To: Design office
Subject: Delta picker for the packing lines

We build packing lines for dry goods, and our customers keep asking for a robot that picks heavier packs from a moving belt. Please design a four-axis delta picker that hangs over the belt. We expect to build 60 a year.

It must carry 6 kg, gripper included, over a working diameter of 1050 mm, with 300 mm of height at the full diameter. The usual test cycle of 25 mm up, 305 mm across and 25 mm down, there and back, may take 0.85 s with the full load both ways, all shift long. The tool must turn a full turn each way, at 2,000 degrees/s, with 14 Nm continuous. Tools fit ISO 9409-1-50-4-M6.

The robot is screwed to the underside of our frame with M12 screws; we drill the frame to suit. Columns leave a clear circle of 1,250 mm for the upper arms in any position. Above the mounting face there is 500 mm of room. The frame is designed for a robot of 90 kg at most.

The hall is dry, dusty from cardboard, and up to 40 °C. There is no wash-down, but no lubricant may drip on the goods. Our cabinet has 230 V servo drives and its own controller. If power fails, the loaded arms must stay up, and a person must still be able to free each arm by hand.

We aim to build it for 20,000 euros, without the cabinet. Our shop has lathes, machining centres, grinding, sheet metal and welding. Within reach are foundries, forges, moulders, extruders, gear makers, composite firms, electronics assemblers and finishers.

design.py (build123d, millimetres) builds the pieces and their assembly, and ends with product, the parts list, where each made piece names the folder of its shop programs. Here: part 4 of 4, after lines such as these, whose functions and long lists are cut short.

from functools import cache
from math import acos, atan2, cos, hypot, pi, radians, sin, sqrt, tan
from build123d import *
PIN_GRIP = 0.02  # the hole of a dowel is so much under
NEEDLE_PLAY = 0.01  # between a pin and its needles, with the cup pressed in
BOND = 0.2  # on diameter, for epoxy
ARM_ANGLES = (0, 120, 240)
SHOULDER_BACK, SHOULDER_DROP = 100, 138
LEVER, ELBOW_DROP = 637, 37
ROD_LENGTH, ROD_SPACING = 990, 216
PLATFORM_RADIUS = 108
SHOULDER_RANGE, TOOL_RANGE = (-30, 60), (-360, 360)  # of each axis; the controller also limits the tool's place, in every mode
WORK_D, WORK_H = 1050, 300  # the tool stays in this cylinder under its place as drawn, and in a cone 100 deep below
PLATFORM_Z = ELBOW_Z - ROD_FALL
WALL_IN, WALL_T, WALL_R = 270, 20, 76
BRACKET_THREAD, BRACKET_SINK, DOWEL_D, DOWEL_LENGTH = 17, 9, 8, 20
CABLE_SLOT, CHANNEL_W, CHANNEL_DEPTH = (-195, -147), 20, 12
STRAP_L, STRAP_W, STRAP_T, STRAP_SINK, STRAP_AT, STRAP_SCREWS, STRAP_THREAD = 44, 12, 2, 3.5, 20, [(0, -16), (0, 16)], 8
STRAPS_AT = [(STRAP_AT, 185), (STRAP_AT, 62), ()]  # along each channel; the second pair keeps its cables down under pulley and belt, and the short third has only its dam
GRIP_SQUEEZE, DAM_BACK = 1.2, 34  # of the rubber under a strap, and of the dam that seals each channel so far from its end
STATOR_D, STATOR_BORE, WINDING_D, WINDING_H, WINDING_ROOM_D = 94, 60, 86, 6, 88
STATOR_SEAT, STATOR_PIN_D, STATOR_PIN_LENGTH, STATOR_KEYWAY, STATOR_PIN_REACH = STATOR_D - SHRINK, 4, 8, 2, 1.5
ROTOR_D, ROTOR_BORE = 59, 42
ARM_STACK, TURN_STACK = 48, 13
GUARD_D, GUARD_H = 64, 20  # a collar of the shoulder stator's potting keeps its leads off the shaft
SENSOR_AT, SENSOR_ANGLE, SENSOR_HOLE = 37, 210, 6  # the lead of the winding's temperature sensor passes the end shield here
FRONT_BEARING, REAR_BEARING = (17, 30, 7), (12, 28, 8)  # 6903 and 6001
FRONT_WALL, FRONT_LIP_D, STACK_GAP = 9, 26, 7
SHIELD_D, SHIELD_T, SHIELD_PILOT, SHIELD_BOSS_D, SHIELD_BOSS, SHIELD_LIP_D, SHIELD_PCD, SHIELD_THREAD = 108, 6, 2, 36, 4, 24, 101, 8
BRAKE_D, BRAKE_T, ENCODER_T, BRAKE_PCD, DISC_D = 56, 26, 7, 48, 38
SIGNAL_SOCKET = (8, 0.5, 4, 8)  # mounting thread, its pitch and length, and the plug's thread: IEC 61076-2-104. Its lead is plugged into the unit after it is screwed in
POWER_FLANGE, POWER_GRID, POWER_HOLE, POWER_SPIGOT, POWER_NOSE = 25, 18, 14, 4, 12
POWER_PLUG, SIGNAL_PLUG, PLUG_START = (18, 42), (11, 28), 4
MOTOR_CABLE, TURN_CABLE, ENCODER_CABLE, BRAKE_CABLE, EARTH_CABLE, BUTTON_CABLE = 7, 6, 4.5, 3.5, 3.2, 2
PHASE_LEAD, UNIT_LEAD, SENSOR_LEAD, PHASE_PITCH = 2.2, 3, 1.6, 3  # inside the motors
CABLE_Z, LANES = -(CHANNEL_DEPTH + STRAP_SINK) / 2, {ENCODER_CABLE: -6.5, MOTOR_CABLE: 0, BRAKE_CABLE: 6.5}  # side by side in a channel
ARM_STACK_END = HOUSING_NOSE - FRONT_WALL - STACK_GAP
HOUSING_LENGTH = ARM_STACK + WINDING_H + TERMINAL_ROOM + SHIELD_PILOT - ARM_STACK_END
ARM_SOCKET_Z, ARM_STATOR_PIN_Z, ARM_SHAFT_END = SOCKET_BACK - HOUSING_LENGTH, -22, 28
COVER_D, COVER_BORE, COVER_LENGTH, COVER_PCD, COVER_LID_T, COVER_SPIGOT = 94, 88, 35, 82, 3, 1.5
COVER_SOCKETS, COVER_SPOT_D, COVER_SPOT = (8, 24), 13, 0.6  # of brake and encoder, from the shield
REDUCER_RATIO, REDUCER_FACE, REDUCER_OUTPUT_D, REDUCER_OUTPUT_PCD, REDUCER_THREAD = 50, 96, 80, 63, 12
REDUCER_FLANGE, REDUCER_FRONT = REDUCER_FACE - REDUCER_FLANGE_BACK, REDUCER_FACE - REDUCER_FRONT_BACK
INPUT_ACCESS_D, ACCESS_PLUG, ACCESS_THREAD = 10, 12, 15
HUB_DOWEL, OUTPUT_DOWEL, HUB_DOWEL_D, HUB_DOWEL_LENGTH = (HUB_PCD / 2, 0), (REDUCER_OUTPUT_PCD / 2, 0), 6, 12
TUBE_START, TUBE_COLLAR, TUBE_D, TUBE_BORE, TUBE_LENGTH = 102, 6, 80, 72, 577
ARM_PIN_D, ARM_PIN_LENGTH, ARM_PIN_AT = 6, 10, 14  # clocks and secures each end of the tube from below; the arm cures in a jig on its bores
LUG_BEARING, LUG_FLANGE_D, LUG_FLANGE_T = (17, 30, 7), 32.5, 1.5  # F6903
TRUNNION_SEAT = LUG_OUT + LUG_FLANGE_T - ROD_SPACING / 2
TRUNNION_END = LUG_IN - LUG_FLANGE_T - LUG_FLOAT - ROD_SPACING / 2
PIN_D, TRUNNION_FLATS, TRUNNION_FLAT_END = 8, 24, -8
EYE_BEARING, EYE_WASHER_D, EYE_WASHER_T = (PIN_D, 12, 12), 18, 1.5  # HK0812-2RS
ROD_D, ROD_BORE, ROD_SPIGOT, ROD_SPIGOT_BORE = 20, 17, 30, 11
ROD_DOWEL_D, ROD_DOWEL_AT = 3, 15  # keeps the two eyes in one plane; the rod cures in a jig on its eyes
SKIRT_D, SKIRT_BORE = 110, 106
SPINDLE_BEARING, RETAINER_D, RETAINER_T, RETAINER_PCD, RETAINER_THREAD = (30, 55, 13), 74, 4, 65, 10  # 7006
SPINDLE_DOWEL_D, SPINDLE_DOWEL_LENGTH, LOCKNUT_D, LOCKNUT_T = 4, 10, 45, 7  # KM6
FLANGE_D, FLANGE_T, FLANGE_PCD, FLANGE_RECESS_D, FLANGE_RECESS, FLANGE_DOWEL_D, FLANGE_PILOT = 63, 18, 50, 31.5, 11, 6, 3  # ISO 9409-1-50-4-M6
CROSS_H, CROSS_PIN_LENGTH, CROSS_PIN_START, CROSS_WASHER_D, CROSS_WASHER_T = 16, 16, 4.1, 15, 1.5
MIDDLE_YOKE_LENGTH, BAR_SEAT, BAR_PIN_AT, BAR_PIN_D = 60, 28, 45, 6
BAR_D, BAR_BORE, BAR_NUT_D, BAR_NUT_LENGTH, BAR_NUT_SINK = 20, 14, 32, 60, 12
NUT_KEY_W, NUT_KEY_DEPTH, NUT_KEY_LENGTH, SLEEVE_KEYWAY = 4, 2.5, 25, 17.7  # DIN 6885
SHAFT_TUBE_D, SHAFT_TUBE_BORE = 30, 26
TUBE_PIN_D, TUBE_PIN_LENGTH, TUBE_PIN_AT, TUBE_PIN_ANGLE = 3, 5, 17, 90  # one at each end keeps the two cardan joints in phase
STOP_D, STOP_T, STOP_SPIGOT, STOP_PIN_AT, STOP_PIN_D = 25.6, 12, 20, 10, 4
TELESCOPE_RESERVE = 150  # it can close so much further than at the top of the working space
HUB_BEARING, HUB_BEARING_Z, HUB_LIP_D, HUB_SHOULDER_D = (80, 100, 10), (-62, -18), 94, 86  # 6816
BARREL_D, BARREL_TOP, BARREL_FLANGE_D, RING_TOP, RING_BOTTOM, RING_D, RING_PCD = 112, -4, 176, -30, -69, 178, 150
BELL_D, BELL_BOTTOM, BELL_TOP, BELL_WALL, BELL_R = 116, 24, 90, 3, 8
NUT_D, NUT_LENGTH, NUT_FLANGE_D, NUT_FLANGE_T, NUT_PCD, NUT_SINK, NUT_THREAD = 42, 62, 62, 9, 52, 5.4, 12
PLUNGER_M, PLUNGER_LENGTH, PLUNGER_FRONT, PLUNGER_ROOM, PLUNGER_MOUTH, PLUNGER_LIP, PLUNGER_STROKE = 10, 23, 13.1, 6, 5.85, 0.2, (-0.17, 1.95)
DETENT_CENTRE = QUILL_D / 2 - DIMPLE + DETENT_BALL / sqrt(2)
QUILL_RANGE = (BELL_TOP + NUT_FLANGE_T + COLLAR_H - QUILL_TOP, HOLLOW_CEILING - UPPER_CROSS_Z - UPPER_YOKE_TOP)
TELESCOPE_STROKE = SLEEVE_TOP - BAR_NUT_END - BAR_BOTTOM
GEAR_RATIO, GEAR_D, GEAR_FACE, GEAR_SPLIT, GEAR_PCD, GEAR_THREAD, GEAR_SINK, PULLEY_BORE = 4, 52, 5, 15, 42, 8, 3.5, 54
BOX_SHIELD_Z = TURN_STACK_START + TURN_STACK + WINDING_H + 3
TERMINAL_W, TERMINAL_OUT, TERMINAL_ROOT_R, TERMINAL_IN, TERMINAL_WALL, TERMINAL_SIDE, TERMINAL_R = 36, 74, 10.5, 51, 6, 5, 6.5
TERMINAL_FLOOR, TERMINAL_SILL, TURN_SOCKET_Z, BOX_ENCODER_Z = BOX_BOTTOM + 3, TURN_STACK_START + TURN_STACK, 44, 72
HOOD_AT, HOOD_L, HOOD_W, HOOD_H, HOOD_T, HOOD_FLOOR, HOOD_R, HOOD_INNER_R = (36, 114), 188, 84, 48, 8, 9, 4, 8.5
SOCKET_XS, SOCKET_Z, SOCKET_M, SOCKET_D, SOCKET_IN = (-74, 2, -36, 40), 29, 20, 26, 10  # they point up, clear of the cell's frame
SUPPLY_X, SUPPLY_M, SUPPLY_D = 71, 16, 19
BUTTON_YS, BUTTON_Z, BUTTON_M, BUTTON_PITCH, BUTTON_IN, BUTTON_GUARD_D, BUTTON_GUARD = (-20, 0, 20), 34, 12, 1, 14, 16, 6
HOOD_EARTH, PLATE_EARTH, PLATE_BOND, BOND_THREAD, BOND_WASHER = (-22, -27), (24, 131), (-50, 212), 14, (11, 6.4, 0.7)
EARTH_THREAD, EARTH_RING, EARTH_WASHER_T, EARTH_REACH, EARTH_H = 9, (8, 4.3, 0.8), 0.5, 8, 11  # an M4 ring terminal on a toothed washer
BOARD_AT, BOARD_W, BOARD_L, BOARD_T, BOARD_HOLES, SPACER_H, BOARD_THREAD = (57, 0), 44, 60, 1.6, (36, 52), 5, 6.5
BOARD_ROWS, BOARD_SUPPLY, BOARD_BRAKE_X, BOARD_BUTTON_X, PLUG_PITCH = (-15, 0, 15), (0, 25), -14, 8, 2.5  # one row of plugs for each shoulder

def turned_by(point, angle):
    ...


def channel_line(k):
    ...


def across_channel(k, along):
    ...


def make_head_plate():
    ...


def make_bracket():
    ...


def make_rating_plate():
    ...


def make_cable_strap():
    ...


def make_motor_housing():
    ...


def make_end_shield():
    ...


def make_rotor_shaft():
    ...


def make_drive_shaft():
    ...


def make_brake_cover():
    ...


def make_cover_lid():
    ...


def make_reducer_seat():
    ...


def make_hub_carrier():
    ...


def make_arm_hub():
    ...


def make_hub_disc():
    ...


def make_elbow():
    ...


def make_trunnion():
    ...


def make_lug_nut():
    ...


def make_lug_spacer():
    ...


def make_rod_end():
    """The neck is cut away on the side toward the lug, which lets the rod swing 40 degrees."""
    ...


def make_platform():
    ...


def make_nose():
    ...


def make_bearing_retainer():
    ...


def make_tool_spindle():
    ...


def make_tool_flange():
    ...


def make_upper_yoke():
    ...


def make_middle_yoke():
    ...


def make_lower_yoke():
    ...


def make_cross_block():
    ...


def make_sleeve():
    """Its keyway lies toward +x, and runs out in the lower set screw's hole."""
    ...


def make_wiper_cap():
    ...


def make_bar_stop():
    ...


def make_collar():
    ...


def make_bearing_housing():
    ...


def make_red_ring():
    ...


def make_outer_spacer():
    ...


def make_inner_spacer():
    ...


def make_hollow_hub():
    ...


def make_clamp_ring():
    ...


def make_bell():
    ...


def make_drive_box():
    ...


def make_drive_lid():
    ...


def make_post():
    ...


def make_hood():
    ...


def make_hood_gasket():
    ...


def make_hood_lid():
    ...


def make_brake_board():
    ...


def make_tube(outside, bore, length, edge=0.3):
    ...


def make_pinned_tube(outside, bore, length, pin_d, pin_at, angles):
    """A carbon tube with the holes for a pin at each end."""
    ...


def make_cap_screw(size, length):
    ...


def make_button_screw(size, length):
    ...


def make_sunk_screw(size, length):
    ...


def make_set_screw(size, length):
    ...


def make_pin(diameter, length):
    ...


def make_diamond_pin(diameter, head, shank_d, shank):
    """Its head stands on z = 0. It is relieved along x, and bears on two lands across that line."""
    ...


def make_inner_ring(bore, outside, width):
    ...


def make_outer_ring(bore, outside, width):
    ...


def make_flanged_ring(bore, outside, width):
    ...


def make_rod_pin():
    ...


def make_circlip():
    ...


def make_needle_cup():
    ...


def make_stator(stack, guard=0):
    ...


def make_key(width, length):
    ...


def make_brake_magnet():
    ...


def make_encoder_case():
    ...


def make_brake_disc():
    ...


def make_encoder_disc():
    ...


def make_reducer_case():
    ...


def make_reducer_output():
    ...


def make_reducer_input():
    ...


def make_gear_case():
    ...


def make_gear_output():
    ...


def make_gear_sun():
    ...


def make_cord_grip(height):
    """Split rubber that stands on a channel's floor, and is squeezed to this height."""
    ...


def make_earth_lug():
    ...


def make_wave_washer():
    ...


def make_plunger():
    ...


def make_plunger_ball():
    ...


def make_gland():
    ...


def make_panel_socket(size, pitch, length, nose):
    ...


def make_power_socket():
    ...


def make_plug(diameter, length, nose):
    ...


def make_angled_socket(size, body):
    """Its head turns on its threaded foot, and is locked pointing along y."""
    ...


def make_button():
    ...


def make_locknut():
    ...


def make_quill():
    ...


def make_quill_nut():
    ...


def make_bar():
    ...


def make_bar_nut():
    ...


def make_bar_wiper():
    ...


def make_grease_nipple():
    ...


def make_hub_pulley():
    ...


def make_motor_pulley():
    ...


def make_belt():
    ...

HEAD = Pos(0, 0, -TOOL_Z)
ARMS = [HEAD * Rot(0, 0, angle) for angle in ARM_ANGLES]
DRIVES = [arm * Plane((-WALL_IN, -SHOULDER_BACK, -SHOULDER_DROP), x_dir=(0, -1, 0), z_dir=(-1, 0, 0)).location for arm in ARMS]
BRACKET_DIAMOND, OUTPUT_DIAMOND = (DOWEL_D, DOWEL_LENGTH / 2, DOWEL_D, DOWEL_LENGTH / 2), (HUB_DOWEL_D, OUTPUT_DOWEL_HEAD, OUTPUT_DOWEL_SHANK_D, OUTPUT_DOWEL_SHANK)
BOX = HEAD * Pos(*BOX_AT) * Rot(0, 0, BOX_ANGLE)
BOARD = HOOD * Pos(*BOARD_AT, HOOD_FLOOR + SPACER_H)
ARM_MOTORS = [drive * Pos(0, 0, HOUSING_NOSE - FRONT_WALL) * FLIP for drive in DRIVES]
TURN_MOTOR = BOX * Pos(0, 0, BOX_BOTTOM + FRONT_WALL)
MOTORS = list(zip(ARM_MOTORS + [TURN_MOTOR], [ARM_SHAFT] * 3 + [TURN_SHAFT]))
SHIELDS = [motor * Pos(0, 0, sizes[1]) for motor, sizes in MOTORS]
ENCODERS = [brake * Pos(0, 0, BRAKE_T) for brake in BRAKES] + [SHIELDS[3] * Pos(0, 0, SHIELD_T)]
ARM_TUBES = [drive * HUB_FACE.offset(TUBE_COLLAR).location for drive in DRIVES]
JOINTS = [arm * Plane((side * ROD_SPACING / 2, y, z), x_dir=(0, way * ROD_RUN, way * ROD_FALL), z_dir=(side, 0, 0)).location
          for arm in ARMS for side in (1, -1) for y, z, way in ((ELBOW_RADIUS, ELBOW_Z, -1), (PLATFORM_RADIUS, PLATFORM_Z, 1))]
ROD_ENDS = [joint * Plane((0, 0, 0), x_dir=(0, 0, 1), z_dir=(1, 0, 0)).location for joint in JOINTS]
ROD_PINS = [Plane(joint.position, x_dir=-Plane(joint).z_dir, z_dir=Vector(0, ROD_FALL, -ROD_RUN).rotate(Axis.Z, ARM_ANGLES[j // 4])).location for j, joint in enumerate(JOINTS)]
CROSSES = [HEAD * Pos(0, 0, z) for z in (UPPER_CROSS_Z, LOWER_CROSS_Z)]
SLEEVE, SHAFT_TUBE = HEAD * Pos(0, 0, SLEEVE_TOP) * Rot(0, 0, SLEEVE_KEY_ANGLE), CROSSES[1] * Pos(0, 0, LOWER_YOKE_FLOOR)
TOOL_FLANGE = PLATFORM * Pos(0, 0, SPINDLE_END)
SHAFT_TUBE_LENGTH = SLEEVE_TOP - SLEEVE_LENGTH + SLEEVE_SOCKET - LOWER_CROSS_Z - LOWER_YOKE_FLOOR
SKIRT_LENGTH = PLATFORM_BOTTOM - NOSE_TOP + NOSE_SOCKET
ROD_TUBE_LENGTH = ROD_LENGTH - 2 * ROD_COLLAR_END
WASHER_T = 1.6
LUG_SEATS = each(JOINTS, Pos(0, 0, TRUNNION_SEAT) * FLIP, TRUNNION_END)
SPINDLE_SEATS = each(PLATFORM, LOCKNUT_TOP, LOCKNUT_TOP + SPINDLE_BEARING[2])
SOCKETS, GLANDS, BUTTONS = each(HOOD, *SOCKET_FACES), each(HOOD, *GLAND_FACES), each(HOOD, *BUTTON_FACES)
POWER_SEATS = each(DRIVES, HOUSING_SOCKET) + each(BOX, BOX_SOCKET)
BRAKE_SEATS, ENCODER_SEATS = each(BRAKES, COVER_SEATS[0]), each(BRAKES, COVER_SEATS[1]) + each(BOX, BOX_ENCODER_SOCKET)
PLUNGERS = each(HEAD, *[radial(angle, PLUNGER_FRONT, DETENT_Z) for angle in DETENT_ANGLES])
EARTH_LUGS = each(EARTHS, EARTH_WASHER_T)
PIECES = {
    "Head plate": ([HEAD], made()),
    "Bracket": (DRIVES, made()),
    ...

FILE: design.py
def placed(name, piece):
    return [at * piece for at in PIECES[name][0]]


def copies(*names, k=0, of=1):
    """The names of these pieces' copies; with of, the k-th of so many equal shares."""
    counts = [(name, len(PIECES[name][0]) // of) for name in names]
    return [f"{name}-{k * count + i + 1}" for name, count in counts for i in range(count)]


def point(frame, x=0, y=0, z=0):
    return [round(v, 4) for v in (frame * Pos(x, y, z)).position]


def way(frame, x=0, y=0, z=1):
    return [round(v, 6) for v in ((frame * Pos(x, y, z)).position - frame.position).normalized()]


# ---- Bodies and joints
SHOULDERS = [f"shoulder {k + 1}" for k in range(3)]
SPINNING = ("Front bearing inner", "Rear bearing inner", "Encoder disc", "Tail screw")


def bodies():
    found = {"head": ["Head plate-1"]}
    for k in range(3):
        outer_rings = copies("Lug bearing outer", k=4 * k, of=12) + copies("Lug bearing outer", k=4 * k + 2, of=12)
        found[f"arm {k + 1}"] = copies("Arm hub", "Reducer output", "Hub carrier", "Output dowel", "Output screw", "Hub dowel", "Hub screw", "Hub plug", "Hub disc", "Disc screw", "Arm tube", "Arm pin", "Elbow", k=k, of=3) + outer_rings
        found[f"rotor {k + 1}"] = copies("Rotor shaft", "Arm rotor", "Reducer input", "Input screw", "Brake disc", k=k, of=3) + copies(*SPINNING, k=k, of=4)
    for j in range(12):
        found[f"trunnion {j + 1}"] = copies("Trunnion", "Lug bearing inner", "Lug spacer", "Lug nut", "Trunnion screw", "Rod pin", "Pin clip", k=j, of=12)
    for r in range(6):
        found[f"rod {r + 1}"] = copies("Rod tube", "Rod end", "Rod dowel", "Rod bearing", "Rod washer", k=r, of=6)
    found["platform"] = copies("Platform", "Skirt tube", "Nose", "Spindle bearing outer", "Bearing retainer", "Retainer screw") + [c for j in range(1, 12, 2) for c in copies("Lug bearing outer", k=j, of=12)]
    found["rotor 4"] = copies("Drive shaft", "Turn rotor", "Gear sun") + copies(*SPINNING, k=3, of=4)
    found["pulley"] = copies("Gear output", "Motor pulley", "Cup screw")
    found["hub"] = copies("Hollow hub", "Hub bearing inner", "Inner spacer", "Clamp ring", "Clamp screw", "Hub pulley", "Pulley screw", "Bell", "Quill nut", "Plunger", "Nut screw")
    for n in (1, 2):
        found[f"ball {n}"] = [f"Plunger ball-{n}"]
    found["quill"] = copies("Quill", "Upper yoke", "Yoke set screw", "Yoke lock screw", "Collar", "Collar set screw") + copies("Needle cup", k=0, of=4)
    found["upper cross"] = copies("Cross block", "Cross pin", "Cross washer", k=0, of=2)
    found["bar"] = copies("Spline bar", "Middle yoke", "Bar pin", "Bar stop", "Stop pin") + copies("Needle cup", k=1, of=4)
    found["shaft tube"] = copies("Shaft tube", "Tube pin", "Sleeve", "Bar nut", "Nut key", "Sleeve set screw", "Sleeve lock screw", "Grease nipple", "Bar wiper", "Wiper cap", "Wiper screw", "Lower yoke") + copies("Needle cup", k=2, of=4)
    found["lower cross"] = copies("Cross block", "Cross pin", "Cross washer", k=1, of=2)
    found["spindle"] = copies("Tool spindle", "Spindle bearing inner", "Locknut", "Tool flange", "Flange dowel", "Flange screw") + copies("Needle cup", k=3, of=4)
    return found


def joint(name, carrier, moves, frame, axis=(0, 0, 1), z=0, kind="hinge", **more):
    return {"name": name, "type": kind, "on": carrier, "moves": moves, "at": point(frame, z=z), "axis": way(frame, *axis), **more}


def joints():
    x, y, lug = (1, 0, 0), (0, 1, 0), (TRUNNION_SEAT + TRUNNION_END) / 2
    found = []
    for k, name in enumerate(SHOULDERS):
        found += [joint(name, "head", f"arm {k + 1}", DRIVES[k], z=REDUCER_FLANGE, range=SHOULDER_RANGE), joint(f"motor {k + 1}", "head", f"rotor {k + 1}", DRIVES[k])]
    for r in range(6):
        upper, lower, rod = f"trunnion {2 * r + 1}", f"trunnion {2 * r + 2}", f"rod {r + 1}"
        found += [joint(f"elbow {r + 1}", f"arm {r // 2 + 1}", upper, JOINTS[2 * r], z=lug), joint(f"upper pin {r + 1}", upper, rod, JOINTS[2 * r], y), joint(f"lower pin {r + 1}", rod, lower, JOINTS[2 * r + 1], y)]
    return found + [
        joint("platform lug", "trunnion 2", "platform", JOINTS[1], z=lug),
        joint("axis 4", "head", "hub", HEAD, z=RING_TOP, range=TOOL_RANGE),
        joint("belt pulley", "head", "pulley", BOX, z=(GEAR_FACE + GEAR_SPLIT) / 2),
        joint("motor 4", "head", "rotor 4", TURN_MOTOR),
        joint("quill slide", "hub", "quill", HEAD, z=BELL_TOP - NUT_LENGTH / 2, kind="slide", range=QUILL_RANGE, holds_by=["Plunger ball-1", "Quill-1"]),
        *[joint(f"detent {n}", "hub", f"ball {n}", at, z=DETENT_CENTRE - PLUNGER_FRONT, kind="slide", range=PLUNGER_STROKE) for n, at in enumerate(PLUNGERS, 1)],
        joint("upper cardan x", "quill", "upper cross", CROSSES[0], x),
        joint("upper cardan y", "upper cross", "bar", CROSSES[0], y),
        joint("telescope", "bar", "shaft tube", SLEEVE, (0, 0, -1), -BAR_NUT_SINK - BAR_NUT_LENGTH / 2, "slide", range=(-TELESCOPE_RESERVE, TELESCOPE_STROKE)),
        joint("lower cardan y", "shaft tube", "lower cross", CROSSES[1], y),
        joint("lower cardan x", "lower cross", "spindle", CROSSES[1], x)]


def loops():
    """Each loop closes at both of its bearings."""
    seats = [(f"trunnion {j + 1}", at, LUG_BEARING) for j in range(3, 12, 2) for at in LUG_SEATS[2 * j:2 * j + 2]] + [("spindle", at, SPINDLE_BEARING) for at in SPINDLE_SEATS]
    return [{"between": [body, "platform"], "at": point(at, z=bearing[2] / 2), "axis": way(at)} for body, at, bearing in seats]


def joins():
    found = []

    def join(how, pieces, hosts):
        """Shares the pieces out evenly among the hosts."""
        found.extend([piece, hosts[i * len(hosts) // len(pieces)], how] for i, piece in enumerate(pieces))

    shafts, housings = copies("Rotor shaft", "Drive shaft"), copies("Motor housing", "Drive box")
    lugs = [f"Elbow-{j // 4 + 1}" if j % 2 == 0 else "Platform-1" for j in range(12)]
    for pieces, hosts in (("Bracket dowel", "Bracket"), ("Bracket diamond pin", "Bracket"), ("Gauge pin", "Bracket"), ("Reducer dowel", "Bracket"), ("Output dowel", "Hub carrier"), ("Hub dowel", "Hub carrier"),
                          ("Rod pin", "Trunnion"), ("Rod bearing", "Rod end"), ("Rod washer", "Rod bearing"), ("Rod dowel", "Rod end"), ("Cross pin", "Cross block"), ("Bar pin", "Middle yoke"), ("Stop pin", "Spline bar"),
                          ("Nut key", "Bar nut"), ("Bar wiper", "Wiper cap"), ("Flange dowel", "Tool spindle"), ("Hub bearing inner", "Hollow hub")):
        join("press", copies(pieces), copies(hosts))
    join("press", copies("Arm pin"), [host for k in range(3) for host in copies("Arm hub", "Elbow", k=k, of=3)])
    join("press", copies("Tube pin"), copies("Sleeve", "Lower yoke"))
    join("press", copies("Front bearing inner"), shafts)
    join("press", copies("Rear bearing inner"), shafts)
    join("press", copies("Needle cup"), copies("Upper yoke", "Middle yoke", "Lower yoke", "Tool spindle"))
    join("press", copies("Arm stator", "Turn stator"), housings)
    join("press", copies("Stator pin"), housings)
    join("clamp", copies("Reducer input"), copies("Rotor shaft"))
    join("glue", copies("Cross washer"), copies("Cross block"))
    join("glue", copies("Lug bearing outer"), lugs)
    join("glue", copies("Brake disc", "Gear sun"), shafts)
    join("glue", copies("Arm rotor", "Turn rotor"), shafts)
    for pieces, hosts in (("Arm hub", "Arm tube"), ("Elbow", "Arm tube"), ("Rod end", "Rod tube"), ("Platform", "Skirt tube"), ("Nose", "Skirt tube"), ("Sleeve", "Shaft tube"), ("Lower yoke", "Shaft tube")):
        join("glue", copies(pieces), copies(hosts))
    join("glue", copies("Rating plate"), ["Bracket-1"])
    return found


# ---- Order of assembly
def put(names, frame=HEAD, toward=(0, 0, 1), travel=40):
    return {"put": [names] if isinstance(names, str) else names, "from": way(frame, *toward), "travel": travel}


def singly(*names, k=0, of=1, travel=30):
    """Screws, pins and bushes, each coming down its own z axis."""
    return [put(copy, PIECES[name][0][int(copy.rpartition("-")[2]) - 1], travel=travel) for name in names for copy in copies(name, k=k, of=of)]


def group(name, first, *steps):
    return {"group": name, "steps": [{"put": [first]}, *steps]}


UP, DOWN = (0, 0, 1), (0, 0, -1)


def bearing(name, i):
    return [f"{name} inner-{i + 1}", f"{name} outer-{i + 1}"]


def motor_steps(k, shaft, stator, rotor, *gear):
    """The stator goes into the bare, hot housing. Everything that holds grease comes after it has cooled."""
    motor = MOTORS[k][0]
    return [put(stator, motor, travel=110), *singly("Stator pin", k=k, of=4), *gear, put(f"Wave washer-{k + 1}", motor, travel=100),
            group(f"rotor {k + 1}", shaft, put(rotor, motor, travel=130), put(bearing("Front bearing", k), motor, DOWN), put(bearing("Rear bearing", k), motor, travel=50)),
            put(f"@rotor {k + 1}", motor, travel=140), *singly("Power socket", "Socket screw", k=k, of=4), put(f"End shield-{k + 1}", motor, travel=50), put(copies("Shield screw", k=k, of=4), motor)]


def encoder_steps(k):
    return [put(copies(*names, k=k, of=4), ENCODERS[k]) for names in (("Encoder case", "Encoder disc"), ("Tail screw",), ("Encoder screw",))]


def lug_steps(j):
    """The trunnion slides into its bearings. Its nut is held by the flats, and its screw is driven from outside."""
    at, n = JOINTS[j], j + 1
    return [put(bearing("Lug bearing", 2 * j + 1), at, DOWN, 10), put(f"Lug spacer-{n}", at, travel=45), put(bearing("Lug bearing", 2 * j), at, travel=10),
            put(f"Trunnion-{n}", at, travel=52), put(f"Lug nut-{n}", at, DOWN, 10), put(f"Trunnion screw-{n}", at, travel=92)]


def reducer_steps(k):
    """All pins are pressed into bracket and carrier on the bench, so that no press bears on the reducer."""
    n, drive = k + 1, DRIVES[k]
    share = lambda *names: copies(*names, k=k, of=3)
    return [
        group(f"bracket {n}", f"Bracket-{n}", put(share("Bracket dowel")), *singly("Bracket diamond pin", "Gauge pin", "Gauge plug", "Reducer dowel", k=k, of=3)),
        put(f"@bracket {n}", toward=DOWN), put(share("Bracket screw")),
        put(share("Reducer seat"), drive), put(share("Reducer case", "Reducer output", "Reducer input"), drive, travel=70), put(share("Reducer screw"), drive, travel=70),
        group(f"carrier {n}", f"Hub carrier-{n}", *singly("Output dowel", "Hub dowel", k=k, of=3)), put(f"@carrier {n}", drive), put(share("Output screw"), drive)]


def shoulder_steps(k):
    """The motor is built on the bench. It slides into its reducer, whose hub is then clamped on the shaft."""
    n, motor = k + 1, ARM_MOTORS[k]
    share = lambda *names: copies(*names, k=k, of=3)
    return [
        group(f"motor {n}", f"Motor housing-{n}", *motor_steps(k, f"Rotor shaft-{n}", f"Arm stator-{n}", f"Arm rotor-{n}"),
              put(share("Brake magnet", "Brake disc"), motor), put(share("Brake screw"), motor), *encoder_steps(k),
              put(share("Brake cover"), motor), *singly("Brake socket", k=k, of=3), *singly("Encoder socket", k=k, of=4), put(share("Cover lid"), motor), put(share("Cover screw"), motor)),
        put(f"@motor {n}", motor, travel=40), {"put": share("Motor screw"), "path": [[160 * v for v in way(motor)], [0, 0, -200]]},
        *singly("Input screw", k=k, of=3, travel=90), *singly("Access plug", k=k, of=3)]


def head_steps():
    return [
        group("hub bearings", "Bearing housing-1", put(bearing("Hub bearing", 1), toward=DOWN, travel=60), put("Outer spacer-1", toward=DOWN, travel=50), put("Inner spacer-1", toward=DOWN, travel=50),
              put(bearing("Hub bearing", 0), toward=DOWN), put("Red ring-1", toward=DOWN)),
        put("@hub bearings", toward=DOWN), put(copies("Ring screw"), toward=DOWN, travel=70),
        group("hub", "Hollow hub-1", put("Quill-1", travel=220), *[put([f"Plunger-{n}", f"Plunger ball-{n}"], at) for n, at in enumerate(PLUNGERS, 1)],
              put("Hub pulley-1", toward=DOWN, travel=150), put(copies("Pulley screw")), put("Bell-1", travel=330), put("Quill nut-1", travel=330), put(copies("Nut screw"))),
        put("@hub", travel=130), put("Clamp ring-1", toward=DOWN, travel=70), put(copies("Clamp screw"), toward=DOWN),
        group("drive", "Drive box-1", *motor_steps(3, "Drive shaft-1", "Turn stator-1", "Turn rotor-1", put(copies("Gear case", "Gear output", "Gear sun"), toward=DOWN), put(copies("Gear screw"), travel=60)),
              *encoder_steps(3), *singly("Encoder socket", k=3, of=4),
              put("Drive lid-1"), put(copies("Lid screw")), *singly("Box plug"), put("Motor pulley-1", toward=DOWN), put(copies("Cup screw"), toward=DOWN),
              {"put": ["Belt-1"], "in_place": "wound"}),  # the endless belt is hung over its pulley, and comes down over the bell with the drive
        put(copies("Post")), put("@drive", travel=100), put(copies("Post washer"), toward=DOWN), put(copies("Post screw"), toward=DOWN, travel=60)]


def wiring_steps():
    """The cables come with their plugs. Their other ends go on in the open hood, where they are stripped to their cores."""
    return [
        put(copies("Channel dam")), put("Hood-1", travel=60), put(copies("Hood screw"), travel=60), *singly("Earth washer", "Earth lug", "Earth screw", "Bonding washer", "Bonding screw", travel=50),
        put(copies("Board spacer")), put("Brake board-1"), put(copies("Board screw")), *singly("Motor socket", "Supply socket", "Gland", "Release button", travel=16),
        *singly("Power plug", "Brake plug", "Encoder plug", travel=12), put("Hood gasket-1"), put("Hood lid-1"), put(copies("Hood lid screw"))]


def arm_steps(k):
    n, drive, tube = k + 1, DRIVES[k], ARM_TUBES[k]
    share = lambda *names: copies(*names, k=k, of=3)
    return [
        group(f"arm {n}", f"Arm hub-{n}", put(share("Arm tube"), tube, travel=70), put(share("Elbow"), tube, travel=70), *singly("Arm pin", k=k, of=3), put(share("Hub plug"), drive),
              *lug_steps(4 * k), *lug_steps(4 * k + 2)),
        put(f"@arm {n}", drive, travel=70), put(share("Hub screw"), drive), put(share("Hub disc"), drive), put(share("Disc screw"), drive)]


def cardan_steps(k):
    """The pins of one fork are pressed into the block through its empty ears, and the cups close them in."""
    return singly("Cross pin", "Needle cup", k=k, of=4)


def shaft_steps():
    return [
        group("spline nut", "Bar nut-1", *singly("Nut key")), group("wiper", "Wiper cap-1", put("Bar wiper-1", toward=DOWN)),
        *[group(f"cross {k + 1}", f"Cross block-{k + 1}", *singly("Cross washer", k=k, of=2)) for k in range(2)],
        group("telescope", "Sleeve-1", put("@spline nut", travel=80), *singly("Sleeve set screw", "Sleeve lock screw", "Grease nipple"), put("@wiper"), put(copies("Wiper screw")),
              put("Spline bar-1", travel=680), put("Bar stop-1", toward=DOWN), *singly("Stop pin"), put("Shaft tube-1", toward=DOWN, travel=600), put("Lower yoke-1", toward=DOWN, travel=50), *singly("Tube pin"),
              put("Middle yoke-1"), *singly("Bar pin", travel=45), put("@cross 1"), *cardan_steps(1), put("@cross 2", toward=DOWN), *cardan_steps(2),
              put("Upper yoke-1"), *cardan_steps(0), put("Tool spindle-1", toward=DOWN), *cardan_steps(3), put("Flange dowel-1", toward=DOWN)),
        group("nose", "Nose-1", put(bearing("Spindle bearing", 0), travel=60), put(bearing("Spindle bearing", 1), travel=60), put("Bearing retainer-1"), put(copies("Retainer screw"))),
        group("platform", "Platform-1", put("Skirt tube-1", toward=DOWN), put("@nose", toward=DOWN), *[step for j in range(1, 12, 2) for step in lug_steps(j)],
              put("@telescope", travel=260), put("Locknut-1", toward=DOWN), put("Tool flange-1", toward=DOWN), put(copies("Flange screw"), toward=DOWN)),
        put("Collar-1"), *singly("Collar set screw"), put("@platform", toward=DOWN, travel=60), *singly("Yoke set screw", "Yoke lock screw")]


def rod_steps(r):
    """A rod slides into the slots of its trunnions. Its two pins go in and out with a hand press that backs the far ear."""
    n, end = r + 1, ROD_ENDS[2 * r]
    return [group(f"rod {n}", f"Rod tube-{n}", put(f"Rod end-{2 * r + 1}", end, DOWN), put(f"Rod end-{2 * r + 2}", end), *singly("Rod dowel", "Rod bearing", "Rod washer", k=r, of=6, travel=22)),
            put(f"@rod {n}", JOINTS[2 * r], travel=25), *singly("Rod pin", k=r, of=6), *[put(f"Pin clip-{j + 1}", ROD_PINS[j], (-1, 0, 0), 15) for j in (2 * r, 2 * r + 1)]]


def order():
    steps = [{"put": ["Head plate-1"]}, *[step for k in range(3) for step in reducer_steps(k)], *singly("Rating plate"), put(copies("Cord grip")), put(copies("Cable strap")), put(copies("Strap screw"))]
    steps += head_steps() + [step for k in range(3) for step in shoulder_steps(k)]
    return steps + wiring_steps() + shaft_steps() + [step for k in range(3) for step in arm_steps(k)] + [step for r in range(6) for step in rod_steps(r)]


# ---- Cables
CABLE_BEND = 3.5  # diameters
SOCKET_PINS = {MOTOR_CABLE: -3, TURN_CABLE: -3, ENCODER_CABLE: 4}


def via(frame, at, heading):
    return ["head", point(frame, *at), way(frame, *heading)]


def along_axis(frame, *heights):
    return [via(frame, (0, 0, z), UP if heights[-1] >= heights[0] else DOWN) for z in heights]


def from_plug(seat, plug):
    return along_axis(seat, PLUG_START + plug[1], PLUG_START + plug[1] + 2)


def to_socket(k, diameter):
    return via(SOCKETS[k], (SOCKET_PINS[diameter], 0, -SOCKET_IN), UP)


def to_board(x, y):
    return [via(BOARD, (x, y, 9), DOWN), via(BOARD, (x, y, BOARD_T), DOWN)]


def to_hood(k, diameter, z):
    """From z along the axis of drive k, up through the plate, and along the cable's lane of the channel to beyond its dam."""
    x, aside, bend, dam = -WALL_IN - z, LANES[diameter], CABLE_BEND * diameter, channel_line(k).length - DAM_BACK
    found = [via(ARMS[k], (x, aside - SHOULDER_BACK, CABLE_Z - bend), UP), via(ARMS[k], (x + bend, aside - SHOULDER_BACK, CABLE_Z), (1, 0, 0))]
    grips = [at + side * STRAP_W / 2 for at in (*STRAPS_AT[k], dam) for side in (-1, 1)]
    for along in sorted(grips + [at for at in range(STRAP_AT, int(dam), STRAP_W) if min(abs(at - grip) for grip in grips) > STRAP_W / 2]):
        found.append(via(HEAD * across_channel(k, along).location, (0, aside, CABLE_Z), (1, 0, 0)))
    if k == 2 or diameter == BRAKE_CABLE:  # these stand up in the window, and turn from there
        rise = (SOCKET_Z - CABLE_Z) / 2
        found.append(via(HEAD * across_channel(k, dam).location, (STRAP_W / 2 + rise + 4, aside, CABLE_Z + rise), UP))
    return found

def phase_leads(k):
    """From the winding to the back of the power socket."""
    seat, found = POWER_SEATS[k], []
    for x in (-PHASE_PITCH, 0, PHASE_PITCH):
        if k < 3:
            bend = ARM_STACK_END - ARM_STACK - WINDING_H - ARM_SOCKET_Z
            start = [via(seat, (x, bend, -POWER_SPIGOT - bend), (0, -1, 0))]
        else:
            drop = TERMINAL_SILL + WINDING_H / 2 - TURN_SOCKET_Z
            start = [via(seat, (x, drop, WINDING_D / 2 - TERMINAL_OUT), UP), via(seat, (x, drop, TERMINAL_IN - TERMINAL_OUT), UP), via(seat, (x, drop / 2, TERMINAL_IN + drop / 2 - TERMINAL_OUT), (0, -1, 0))]
        found.append((PHASE_LEAD, [*start, via(seat, (x, 0, -POWER_SPIGOT), UP)]))
    return found


def sensor_lead(k):
    """From the winding, through the end shield, to the encoder."""
    shield, bend = SHIELDS[k] * Rot(0, 0, SENSOR_ANGLE), CABLE_BEND * SENSOR_LEAD
    winding, encoder = STACK_GAP + MOTORS[k][1][0] + WINDING_H - MOTORS[k][1][1], SHIELD_T + BRAKE_T * (k < 3) + ENCODER_T / 2
    return SENSOR_LEAD, [*[via(shield, (SENSOR_AT, 0, z), UP) for z in (winding, encoder - bend)], *[via(shield, (r, 0, encoder), (-1, 0, 0)) for r in (SENSOR_AT - bend, BRAKE_D / 2)]]


def unit_lead(seat, radius, rise):
    """From the side of a brake or an encoder to the back of its socket, whose seat stands so far from the axis."""
    return UNIT_LEAD, [via(seat, (0, rise, BRAKE_D / 2 - radius), UP), via(seat, (0, 0, -SIGNAL_SOCKET[2]), UP)]


def cables():
    found, (brake_z, encoder_z), cover = [], [-HOUSING_LENGTH - SHIELD_T - z for z in COVER_SOCKETS], COVER_D / 2 - COVER_SPOT
    for k in range(4):
        found += [*phase_leads(k), sensor_lead(k)]
    for k, y in enumerate(BOARD_ROWS):
        found += [unit_lead(BRAKE_SEATS[k], cover, 0), unit_lead(ENCODER_SEATS[k], cover, BRAKE_T + UNIT_LEAD / 2 - COVER_SOCKETS[1]),
                  (MOTOR_CABLE, [*from_plug(POWER_SEATS[k], POWER_PLUG), *to_hood(k, MOTOR_CABLE, ARM_SOCKET_Z), to_socket(k, MOTOR_CABLE)]),
                  (ENCODER_CABLE, [*from_plug(ENCODER_SEATS[k], SIGNAL_PLUG), *to_hood(k, ENCODER_CABLE, encoder_z), to_socket(k, ENCODER_CABLE)]),
                  (BRAKE_CABLE, [*from_plug(BRAKE_SEATS[k], SIGNAL_PLUG), *to_hood(k, BRAKE_CABLE, brake_z), via(BOARD, (BOARD_BRAKE_X - 14, y, 23), (1, 0, 0)), *to_board(BOARD_BRAKE_X, y)])]
        found += [(BUTTON_CABLE, [via(BUTTONS[k], (pole, 0, -BUTTON_IN), DOWN), *to_board(BOARD_BUTTON_X, y + pole)]) for pole in (-PLUG_PITCH / 2, PLUG_PITCH / 2)]
    found += [unit_lead(ENCODER_SEATS[3], TERMINAL_OUT, BOX_SHIELD_Z + SHIELD_T + ENCODER_T - UNIT_LEAD / 2 - BOX_ENCODER_Z),
              (TURN_CABLE, [*from_plug(POWER_SEATS[3], POWER_PLUG), *along_axis(GLANDS[0], 16, -HOOD_T), to_socket(3, TURN_CABLE)]),
              (ENCODER_CABLE, [*from_plug(ENCODER_SEATS[3], SIGNAL_PLUG), *along_axis(GLANDS[1], 16, -HOOD_T), to_socket(3, ENCODER_CABLE)]),
              (EARTH_CABLE, [via(EARTH_LUGS[i], (EARTH_REACH, 0, z), heading) for i, z, heading in ((0, EARTH_H / 2, UP), (0, EARTH_H + HOOD_FLOOR, UP), (1, EARTH_H, DOWN), (1, EARTH_H / 2, DOWN))]),
              (BRAKE_CABLE, [via(SOCKETS[4], (0, 0, -SOCKET_IN), DOWN), *to_board(*BOARD_SUPPLY)])]
    colours = {MOTOR_CABLE: "orange", TURN_CABLE: "orange", EARTH_CABLE: "green", ENCODER_CABLE: "grey", BRAKE_CABLE: "black", BUTTON_CABLE: "red", PHASE_LEAD: "brown", UNIT_LEAD: "black", SENSOR_LEAD: "white"}
    return [{"d": diameter, "finish": f"{colours[diameter]} rubber", "through": through} for diameter, through in found]


# ---- Show
def reach(x, y, drop, turn):
    """The four axes that put the tool at x, y, so far below its place as drawn."""
    pose, crank = {"axis 4": turn, "quill slide": 0}, hypot(LEVER, ELBOW_DROP)
    for name, angle in zip(SHOULDERS, ARM_ANGLES):
        aside, out = turned_by((x, y), -angle)
        out, down = out + PLATFORM_RADIUS + SHOULDER_BACK, drop - PLATFORM_Z - SHOULDER_DROP
        span = hypot(out, down)
        bend = acos((crank**2 + span**2 + aside**2 - ROD_LENGTH**2) / (2 * crank * span))
        pose[name] = round((atan2(down, out) - bend - atan2(ELBOW_DROP, LEVER)) * 180 / pi, 2)
    return pose


# x, y, drop, turn, seconds
RIM, LIFTED = WORK_D / 2, WORK_H / 2
PICK_AND_PLACE = [(0, 0, LIFTED, 0, 0.5), (-RIM, 0, LIFTED, 0, 0.7), (-RIM, 0, WORK_H, 0, 0.4), (-RIM, 0, LIFTED, 0, 0.4), (0, -150, LIFTED, 90, 0.6), (RIM, 0, LIFTED, 180, 0.6),
                  (RIM, 0, WORK_H, 180, 0.4), (RIM, 0, LIFTED, 180, 0.4), (0, RIM, LIFTED, 0, 0.8), (0, 0, 400, -180, 0.8), (0, 0, 60, 0, 0.7)]

if __name__ == "__main__":
    assembly = Compound(children=[
        *placed("Head plate", make_head_plate()),  # Head plate
        *placed("Bracket", make_bracket()),  # Bracket
        *placed("Bracket dowel", make_pin(DOWEL_D, DOWEL_LENGTH)),  # Bracket dowel
        *placed("Bracket diamond pin", make_diamond_pin(*BRACKET_DIAMOND)),  # Bracket diamond pin
        *placed("Bracket screw", make_cap_screw(8, 25)),  # Bracket screw
        *placed("Gauge pin", make_pin(DOWEL_D, DOWEL_LENGTH)),  # Gauge pin
        *placed("Gauge plug", make_set_screw(8, 8)),  # Gauge plug
        *placed("Rating plate", make_rating_plate()),  # Rating plate
        *placed("Cable strap", make_cable_strap()),  # Cable strap
        *placed("Cord grip", make_cord_grip(CHANNEL_DEPTH - STRAP_SINK)),  # Cord grip
        *placed("Channel dam", make_cord_grip(CHANNEL_DEPTH)),  # Channel dam
        *placed("Strap screw", make_button_screw(3, 8)),  # Strap screw
        *placed("Reducer seat", make_reducer_seat()),  # Reducer seat
        *placed("Reducer case", make_reducer_case()),  # Reducer case
        *placed("Reducer output", make_reducer_output()),  # Reducer output
        *placed("Reducer input", make_reducer_input()),  # Reducer input
        *placed("Input screw", make_cap_screw(5, 16)),  # Input screw
        *placed("Access plug", make_set_screw(ACCESS_PLUG, ACCESS_PLUG)),  # Access plug
        *placed("Reducer dowel", make_pin(DOWEL_D, DOWEL_LENGTH)),  # Reducer dowel
        *placed("Reducer screw", make_cap_screw(5, 60)),  # Reducer screw
        *placed("Motor housing", make_motor_housing()),  # Motor housing
        *placed("Motor screw", make_cap_screw(5, 45)),  # Motor screw
        *placed("Rotor shaft", make_rotor_shaft()),  # Rotor shaft
        *placed("Drive shaft", make_drive_shaft()),  # Drive shaft
        *placed("Front bearing inner", make_inner_ring(*FRONT_BEARING)),  # Front bearing inner
        *placed("Front bearing outer", make_outer_ring(*FRONT_BEARING)),  # Front bearing outer
        *placed("Wave washer", make_wave_washer()),  # Wave washer
        *placed("Rear bearing inner", make_inner_ring(*REAR_BEARING)),  # Rear bearing inner
        *placed("Rear bearing outer", make_outer_ring(*REAR_BEARING)),  # Rear bearing outer
        *placed("Arm stator", make_stator(ARM_STACK, GUARD_H)),  # Arm stator
        *placed("Arm rotor", make_tube(ROTOR_D, ROTOR_BORE, ARM_STACK)),  # Arm rotor
        *placed("Turn stator", make_stator(TURN_STACK)),  # Turn stator
        *placed("Turn rotor", make_tube(ROTOR_D, ROTOR_BORE, TURN_STACK)),  # Turn rotor
        *placed("Stator pin", make_pin(STATOR_PIN_D, STATOR_PIN_LENGTH)),  # Stator pin
        *placed("End shield", make_end_shield()),  # End shield
        *placed("Shield screw", make_cap_screw(3, 12)),  # Shield screw
        *placed("Brake magnet", make_brake_magnet()),  # Brake magnet
        *placed("Brake disc", make_brake_disc()),  # Brake disc
        *placed("Encoder case", make_encoder_case()),  # Encoder case
        *placed("Encoder disc", make_encoder_disc()),  # Encoder disc
        *placed("Brake screw", make_cap_screw(3, 30)),  # Brake screw
        *placed("Encoder screw", make_cap_screw(3, 10)),  # Encoder screw
        *placed("Tail screw", make_sunk_screw(4, 12)),  # Tail screw
        *placed("Brake cover", make_brake_cover()),  # Brake cover
        *placed("Cover lid", make_cover_lid()),  # Cover lid
        *placed("Cover screw", make_cap_screw(3, 45)),  # Cover screw
        *placed("Power socket", make_power_socket()),  # Power socket
        *placed("Socket screw", make_cap_screw(3, 8)),  # Socket screw
        *placed("Power plug", make_plug(*POWER_PLUG, POWER_NOSE)),  # Power plug
        *placed("Brake socket", make_panel_socket(*SIGNAL_SOCKET)),  # Brake socket
        *placed("Brake plug", make_plug(*SIGNAL_PLUG, SIGNAL_SOCKET[3])),  # Brake plug
        *placed("Encoder socket", make_panel_socket(*SIGNAL_SOCKET)),  # Encoder socket
        *placed("Encoder plug", make_plug(*SIGNAL_PLUG, SIGNAL_SOCKET[3])),  # Encoder plug
        *placed("Hub carrier", make_hub_carrier()),  # Hub carrier
        *placed("Output dowel", make_diamond_pin(*OUTPUT_DIAMOND)),  # Output dowel
        *placed("Output screw", make_cap_screw(6, 16)),  # Output screw
        *placed("Arm hub", make_arm_hub()),  # Arm hub
        *placed("Hub dowel", make_pin(HUB_DOWEL_D, HUB_DOWEL_LENGTH)),  # Hub dowel
        *placed("Hub screw", make_cap_screw(5, 25)),  # Hub screw
        *placed("Hub plug", make_set_screw(5, 8)),  # Hub plug
        *placed("Hub disc", make_hub_disc()),  # Hub disc
        *placed("Disc screw", make_sunk_screw(5, 20)),  # Disc screw
        *placed("Arm tube", make_pinned_tube(TUBE_D, TUBE_BORE, TUBE_LENGTH, ARM_PIN_D, ARM_PIN_AT, (180,))),  # Arm tube
        *placed("Arm pin", make_pin(ARM_PIN_D, ARM_PIN_LENGTH)),  # Arm pin
        *placed("Elbow", make_elbow()),  # Elbow
        *placed("Lug bearing inner", make_inner_ring(*LUG_BEARING)),  # Lug bearing inner
        *placed("Lug bearing outer", make_flanged_ring(*LUG_BEARING)),  # Lug bearing outer
        *placed("Trunnion", make_trunnion()),  # Trunnion
        *placed("Lug spacer", make_lug_spacer()),  # Lug spacer
        *placed("Lug nut", make_lug_nut()),  # Lug nut
        *placed("Trunnion screw", make_cap_screw(6, 60)),  # Trunnion screw
        *placed("Rod end", make_rod_end()),  # Rod end
        *placed("Rod bearing", make_tube(EYE_BEARING[1], EYE_BEARING[0] + NEEDLE_PLAY, EYE_BEARING[2])),  # Rod bearing
        *placed("Rod washer", make_tube(EYE_WASHER_D, EYE_BEARING[1] - PIN_GRIP, EYE_WASHER_T, 0)),  # Rod washer
        *placed("Rod pin", make_rod_pin()),  # Rod pin
        *placed("Pin clip", make_circlip()),  # Pin clip
        *placed("Rod tube", make_pinned_tube(ROD_D, ROD_BORE, ROD_TUBE_LENGTH, ROD_DOWEL_D, ROD_DOWEL_AT, (90, -90))),  # Rod tube
        *placed("Rod dowel", make_pin(ROD_DOWEL_D, ROD_D)),  # Rod dowel
        *placed("Platform", make_platform()),  # Platform
        *placed("Skirt tube", make_tube(SKIRT_D, SKIRT_BORE, SKIRT_LENGTH)),  # Skirt tube
        *placed("Nose", make_nose()),  # Nose
        *placed("Spindle bearing inner", make_inner_ring(*SPINDLE_BEARING)),  # Spindle bearing inner
        *placed("Spindle bearing outer", make_outer_ring(*SPINDLE_BEARING)),  # Spindle bearing outer
        *placed("Bearing retainer", make_bearing_retainer()),  # Bearing retainer
        *placed("Retainer screw", make_cap_screw(4, 12)),  # Retainer screw
        *placed("Tool spindle", make_tool_spindle()),  # Tool spindle
        *placed("Locknut", make_locknut()),  # Locknut
        *placed("Tool flange", make_tool_flange()),  # Tool flange
        *placed("Flange dowel", make_pin(SPINDLE_DOWEL_D, SPINDLE_DOWEL_LENGTH)),  # Flange dowel
        *placed("Flange screw", make_cap_screw(5, 16)),  # Flange screw
        *placed("Upper yoke", make_upper_yoke()),  # Upper yoke
        *placed("Middle yoke", make_middle_yoke()),  # Middle yoke
        *placed("Lower yoke", make_lower_yoke()),  # Lower yoke
        *placed("Needle cup", make_needle_cup()),  # Needle cup
        *placed("Cross washer", make_tube(CROSS_WASHER_D, PIN_D + BOND, CROSS_WASHER_T, 0)),  # Cross washer
        *placed("Cross block", make_cross_block()),  # Cross block
        *placed("Cross pin", make_pin(PIN_D, CROSS_PIN_LENGTH)),  # Cross pin
        *placed("Quill", make_quill()),  # Quill
        *placed("Quill nut", make_quill_nut()),  # Quill nut
        *placed("Plunger", make_plunger()),  # Plunger
        *placed("Plunger ball", make_plunger_ball()),  # Plunger ball
        *placed("Nut screw", make_cap_screw(5, 16)),  # Nut screw
        *placed("Yoke set screw", make_set_screw(8, 16)),  # Yoke set screw
        *placed("Yoke lock screw", make_set_screw(4, 12)),  # Yoke lock screw
        *placed("Collar", make_collar()),  # Collar
        *placed("Collar set screw", make_set_screw(8, 12)),  # Collar set screw
        *placed("Spline bar", make_bar()),  # Spline bar
        *placed("Bar pin", make_pin(BAR_PIN_D, 35)),  # Bar pin
        *placed("Bar stop", make_bar_stop()),  # Bar stop
        *placed("Stop pin", make_pin(STOP_PIN_D, 18)),  # Stop pin
        *placed("Sleeve", make_sleeve()),  # Sleeve
        *placed("Bar nut", make_bar_nut()),  # Bar nut
        *placed("Nut key", make_key(NUT_KEY_W, NUT_KEY_LENGTH)),  # Nut key
        *placed("Sleeve set screw", make_set_screw(6, 6)),  # Sleeve set screw
        *placed("Sleeve lock screw", make_set_screw(4, 8)),  # Sleeve lock screw
        *placed("Grease nipple", make_grease_nipple()),  # Grease nipple
        *placed("Bar wiper", make_bar_wiper()),  # Bar wiper
        *placed("Wiper cap", make_wiper_cap()),  # Wiper cap
        *placed("Wiper screw", make_sunk_screw(3, 10)),  # Wiper screw
        *placed("Shaft tube", make_pinned_tube(SHAFT_TUBE_D, SHAFT_TUBE_BORE, SHAFT_TUBE_LENGTH, TUBE_PIN_D, TUBE_PIN_AT, (TUBE_PIN_ANGLE,))),  # Shaft tube
        *placed("Tube pin", make_pin(TUBE_PIN_D, TUBE_PIN_LENGTH)),  # Tube pin
        *placed("Bearing housing", make_bearing_housing()),  # Bearing housing
        *placed("Hub bearing inner", make_inner_ring(*HUB_BEARING)),  # Hub bearing inner
        *placed("Hub bearing outer", make_outer_ring(*HUB_BEARING)),  # Hub bearing outer
        *placed("Outer spacer", make_outer_spacer()),  # Outer spacer
        *placed("Inner spacer", make_inner_spacer()),  # Inner spacer
        *placed("Red ring", make_red_ring()),  # Red ring
        *placed("Ring screw", make_cap_screw(6, 60)),  # Ring screw
        *placed("Hollow hub", make_hollow_hub()),  # Hollow hub
        *placed("Clamp ring", make_clamp_ring()),  # Clamp ring
        *placed("Clamp screw", make_sunk_screw(4, 12)),  # Clamp screw
        *placed("Hub pulley", make_hub_pulley()),  # Hub pulley
        *placed("Pulley screw", make_cap_screw(5, 20)),  # Pulley screw
        *placed("Bell", make_bell()),  # Bell
        *placed("Belt", make_belt()),  # Belt
        *placed("Motor pulley", make_motor_pulley()),  # Motor pulley
        *placed("Cup screw", make_sunk_screw(4, 10)),  # Cup screw
        *placed("Gear case", make_gear_case()),  # Gear case
        *placed("Gear output", make_gear_output()),  # Gear output
        *placed("Gear sun", make_gear_sun()),  # Gear sun
        *placed("Gear screw", make_cap_screw(3, 12)),  # Gear screw
        *placed("Drive box", make_drive_box()),  # Drive box
        *placed("Box plug", make_set_screw(6, 5)),  # Box plug
        *placed("Drive lid", make_drive_lid()),  # Drive lid
        *placed("Lid screw", make_button_screw(3, 8)),  # Lid screw
        *placed("Post", make_post()),  # Post
        *placed("Post washer", make_tube(12, 6.4, WASHER_T, 0)),  # Post washer
        *placed("Post screw", make_cap_screw(6, 50)),  # Post screw
        *placed("Hood", make_hood()),  # Hood
        *placed("Hood screw", make_button_screw(4, 16)),  # Hood screw
        *placed("Hood gasket", make_hood_gasket()),  # Hood gasket
        *placed("Hood lid", make_hood_lid()),  # Hood lid
        *placed("Hood lid screw", make_button_screw(3, 8)),  # Hood lid screw
        *placed("Gland", make_gland()),  # Gland
        *placed("Motor socket", make_angled_socket(SOCKET_M, SOCKET_D)),  # Motor socket
        *placed("Supply socket", make_angled_socket(SUPPLY_M, SUPPLY_D)),  # Supply socket
        *placed("Release button", make_button()),  # Release button
        *placed("Earth washer", make_tube(*EARTH_RING[:2], EARTH_WASHER_T, 0)),  # Earth washer
        *placed("Earth lug", make_earth_lug()),  # Earth lug
        *placed("Earth screw", make_cap_screw(4, 8)),  # Earth screw
        *placed("Bonding washer", make_tube(*BOND_WASHER, 0)),  # Bonding washer
        *placed("Bonding screw", make_cap_screw(6, 12)),  # Bonding screw
        *placed("Brake board", make_brake_board()),  # Brake board
        *placed("Board spacer", make_tube(6, 3.2, SPACER_H, 0)),  # Board spacer
        *placed("Board screw", make_cap_screw(3, 12)),  # Board screw
    ])

    product = {
        "name": "Four-axis delta picker, 1050 mm, 6 kg",
        "yearly": 60,
        "pieces": {name: spec if "bought" in spec else {"folder": name.lower().replace(" ", "_"), **spec} for name, (_, spec) in PIECES.items()},
        "bodies": bodies(),
        "joins": joins(),
        "joints": joints(),
        "loops": loops(),
        "couples": [{"follows": f"motor {n}", "drive": f"shoulder {n}", "ratio": REDUCER_RATIO, "between": [f"Reducer input-{n}", f"Reducer output-{n}"], "unit": True} for n in (1, 2, 3)]
        + [{"follows": "belt pulley", "drive": "axis 4", "between": ["Motor pulley-1", "Hub pulley-1"], "belt": "Belt-1"},
           {"follows": "motor 4", "drive": "belt pulley", "ratio": GEAR_RATIO, "between": ["Gear sun-1", "Gear output-1"], "unit": True}],
        "followers": [{"joint": f"detent {n}", "between": [f"Plunger ball-{n}", "Quill-1"], "toward": -1} for n in (1, 2)],
        # A shoulder gives 6.3 Nm x 50 x 0.9; its drive limits the motor's peak to 12 Nm, which the reducer bears. With 6 kg at 2.3 g, the 25/305/25 mm cycle takes 0.73 s there and back,
        # and asks 220 Nm RMS at the top of the working space and 265 Nm at its bottom, loaded both ways and without a rest. The worst peak, at the lower rim, is 520 Nm.
        # Axis 4 gives 2 Nm x 8 x 0.9; its drive limits the peak to what the belt's teeth bear.
        "drives": [{"joint": f"shoulder {n}", "by": [f"Arm stator-{n}", f"Arm rotor-{n}"], "rated": 280, "peak": 540, "speed": 480, "brake": True} for n in (1, 2, 3)]
        + [{"joint": "axis 4", "by": ["Turn stator-1", "Turn rotor-1"], "rated": 14, "peak": 24, "speed": 2000}],
        "tools": [{"on": "Tool flange-1", "at": point(TOOL_FLANGE, z=-FLANGE_T), "payload_kg": 6}],
        # The drives, their fuses and the two-channel stop circuit stand in the cabinet, and the cell's guard covers arms and belt. A stop brings the axes to rest, takes the torque off, and drops the brakes.
        # 230 V, 3 phases and earth, from servo drives 1 to 3, 10 A rated and 19 A peak: Motor socket-1 to -3, orange cable of 1 mm2, Power plug and socket, three brown leads, Arm stator-1 to -3.
        # 230 V, 3 phases and earth, from servo drive 4, 3 A rated and 5 A peak: Motor socket-4, orange cable of 0.75 mm2, Power plug and socket, three brown leads, Turn stator-1.
        # 5 V, 0.15 A and the serial line of each drive's feedback input: its Motor socket, grey cable, Encoder plug and socket, Encoder case-1 to -4.
        # Each winding's PT1000, with reinforced insulation: white two-core lead, the plug of its encoder's sensor input, and from there on the serial line. Its drive warns at 110 C and stops the robot at 130 C or on a broken lead.
        # Earth: a core of each orange cable, to its motor's case. The cabinet's own 10 mm2 lead goes under Bonding screw-1 on the plate, and a green and yellow 2.5 mm2 lead from there to the hood, between Earth lug-1 and -2.
        # 24 V, 0.5 A from each of the three brake relays: Supply socket-1, black cable, J1 of the Brake board, J2 to J4, black cable, Brake plug and socket, Brake magnet-1 to -3. A 33 V clamp quenches each coil.
        # 24 V, 1.5 A from the cabinet's service output: Supply socket-1, J1, fuse, J5 to J7, two red wires each, Release button-1 to -3, each to one brake. The stop circuit feeds this output only in
        # service mode while the enabling switch is held, with the motors' windings shorted, so that the one freed arm sinks slowly and can be led by hand.
        # In a power failure a regulated 24 V battery pack of 2 Ah, plugged into Supply socket-1 in place of the cabinet's cable, feeds the same two poles. A second person then holds the arm.
        "cables": cables(),
        "order": order(),
        "show": [{"move": reach(x, y, drop, turn), "seconds": seconds} for x, y, drop, turn, seconds in PICK_AND_PLACE],
        "stands": False,
        "mounted": ["Head plate-1"],
        "spec": {"grams": 80000, "volts": 230, "watts": 6750, "mates": [["Tool flange-1", "PCD 50"]],
                 "loads": [{"on": "Tool flange-1", "newtons": 200, "way": [0, 0, -1]}, {"on": "Tool flange-1", "newtons": 140, "way": [1, 0, 0]}]},  # the payload at 2.3 g
    }
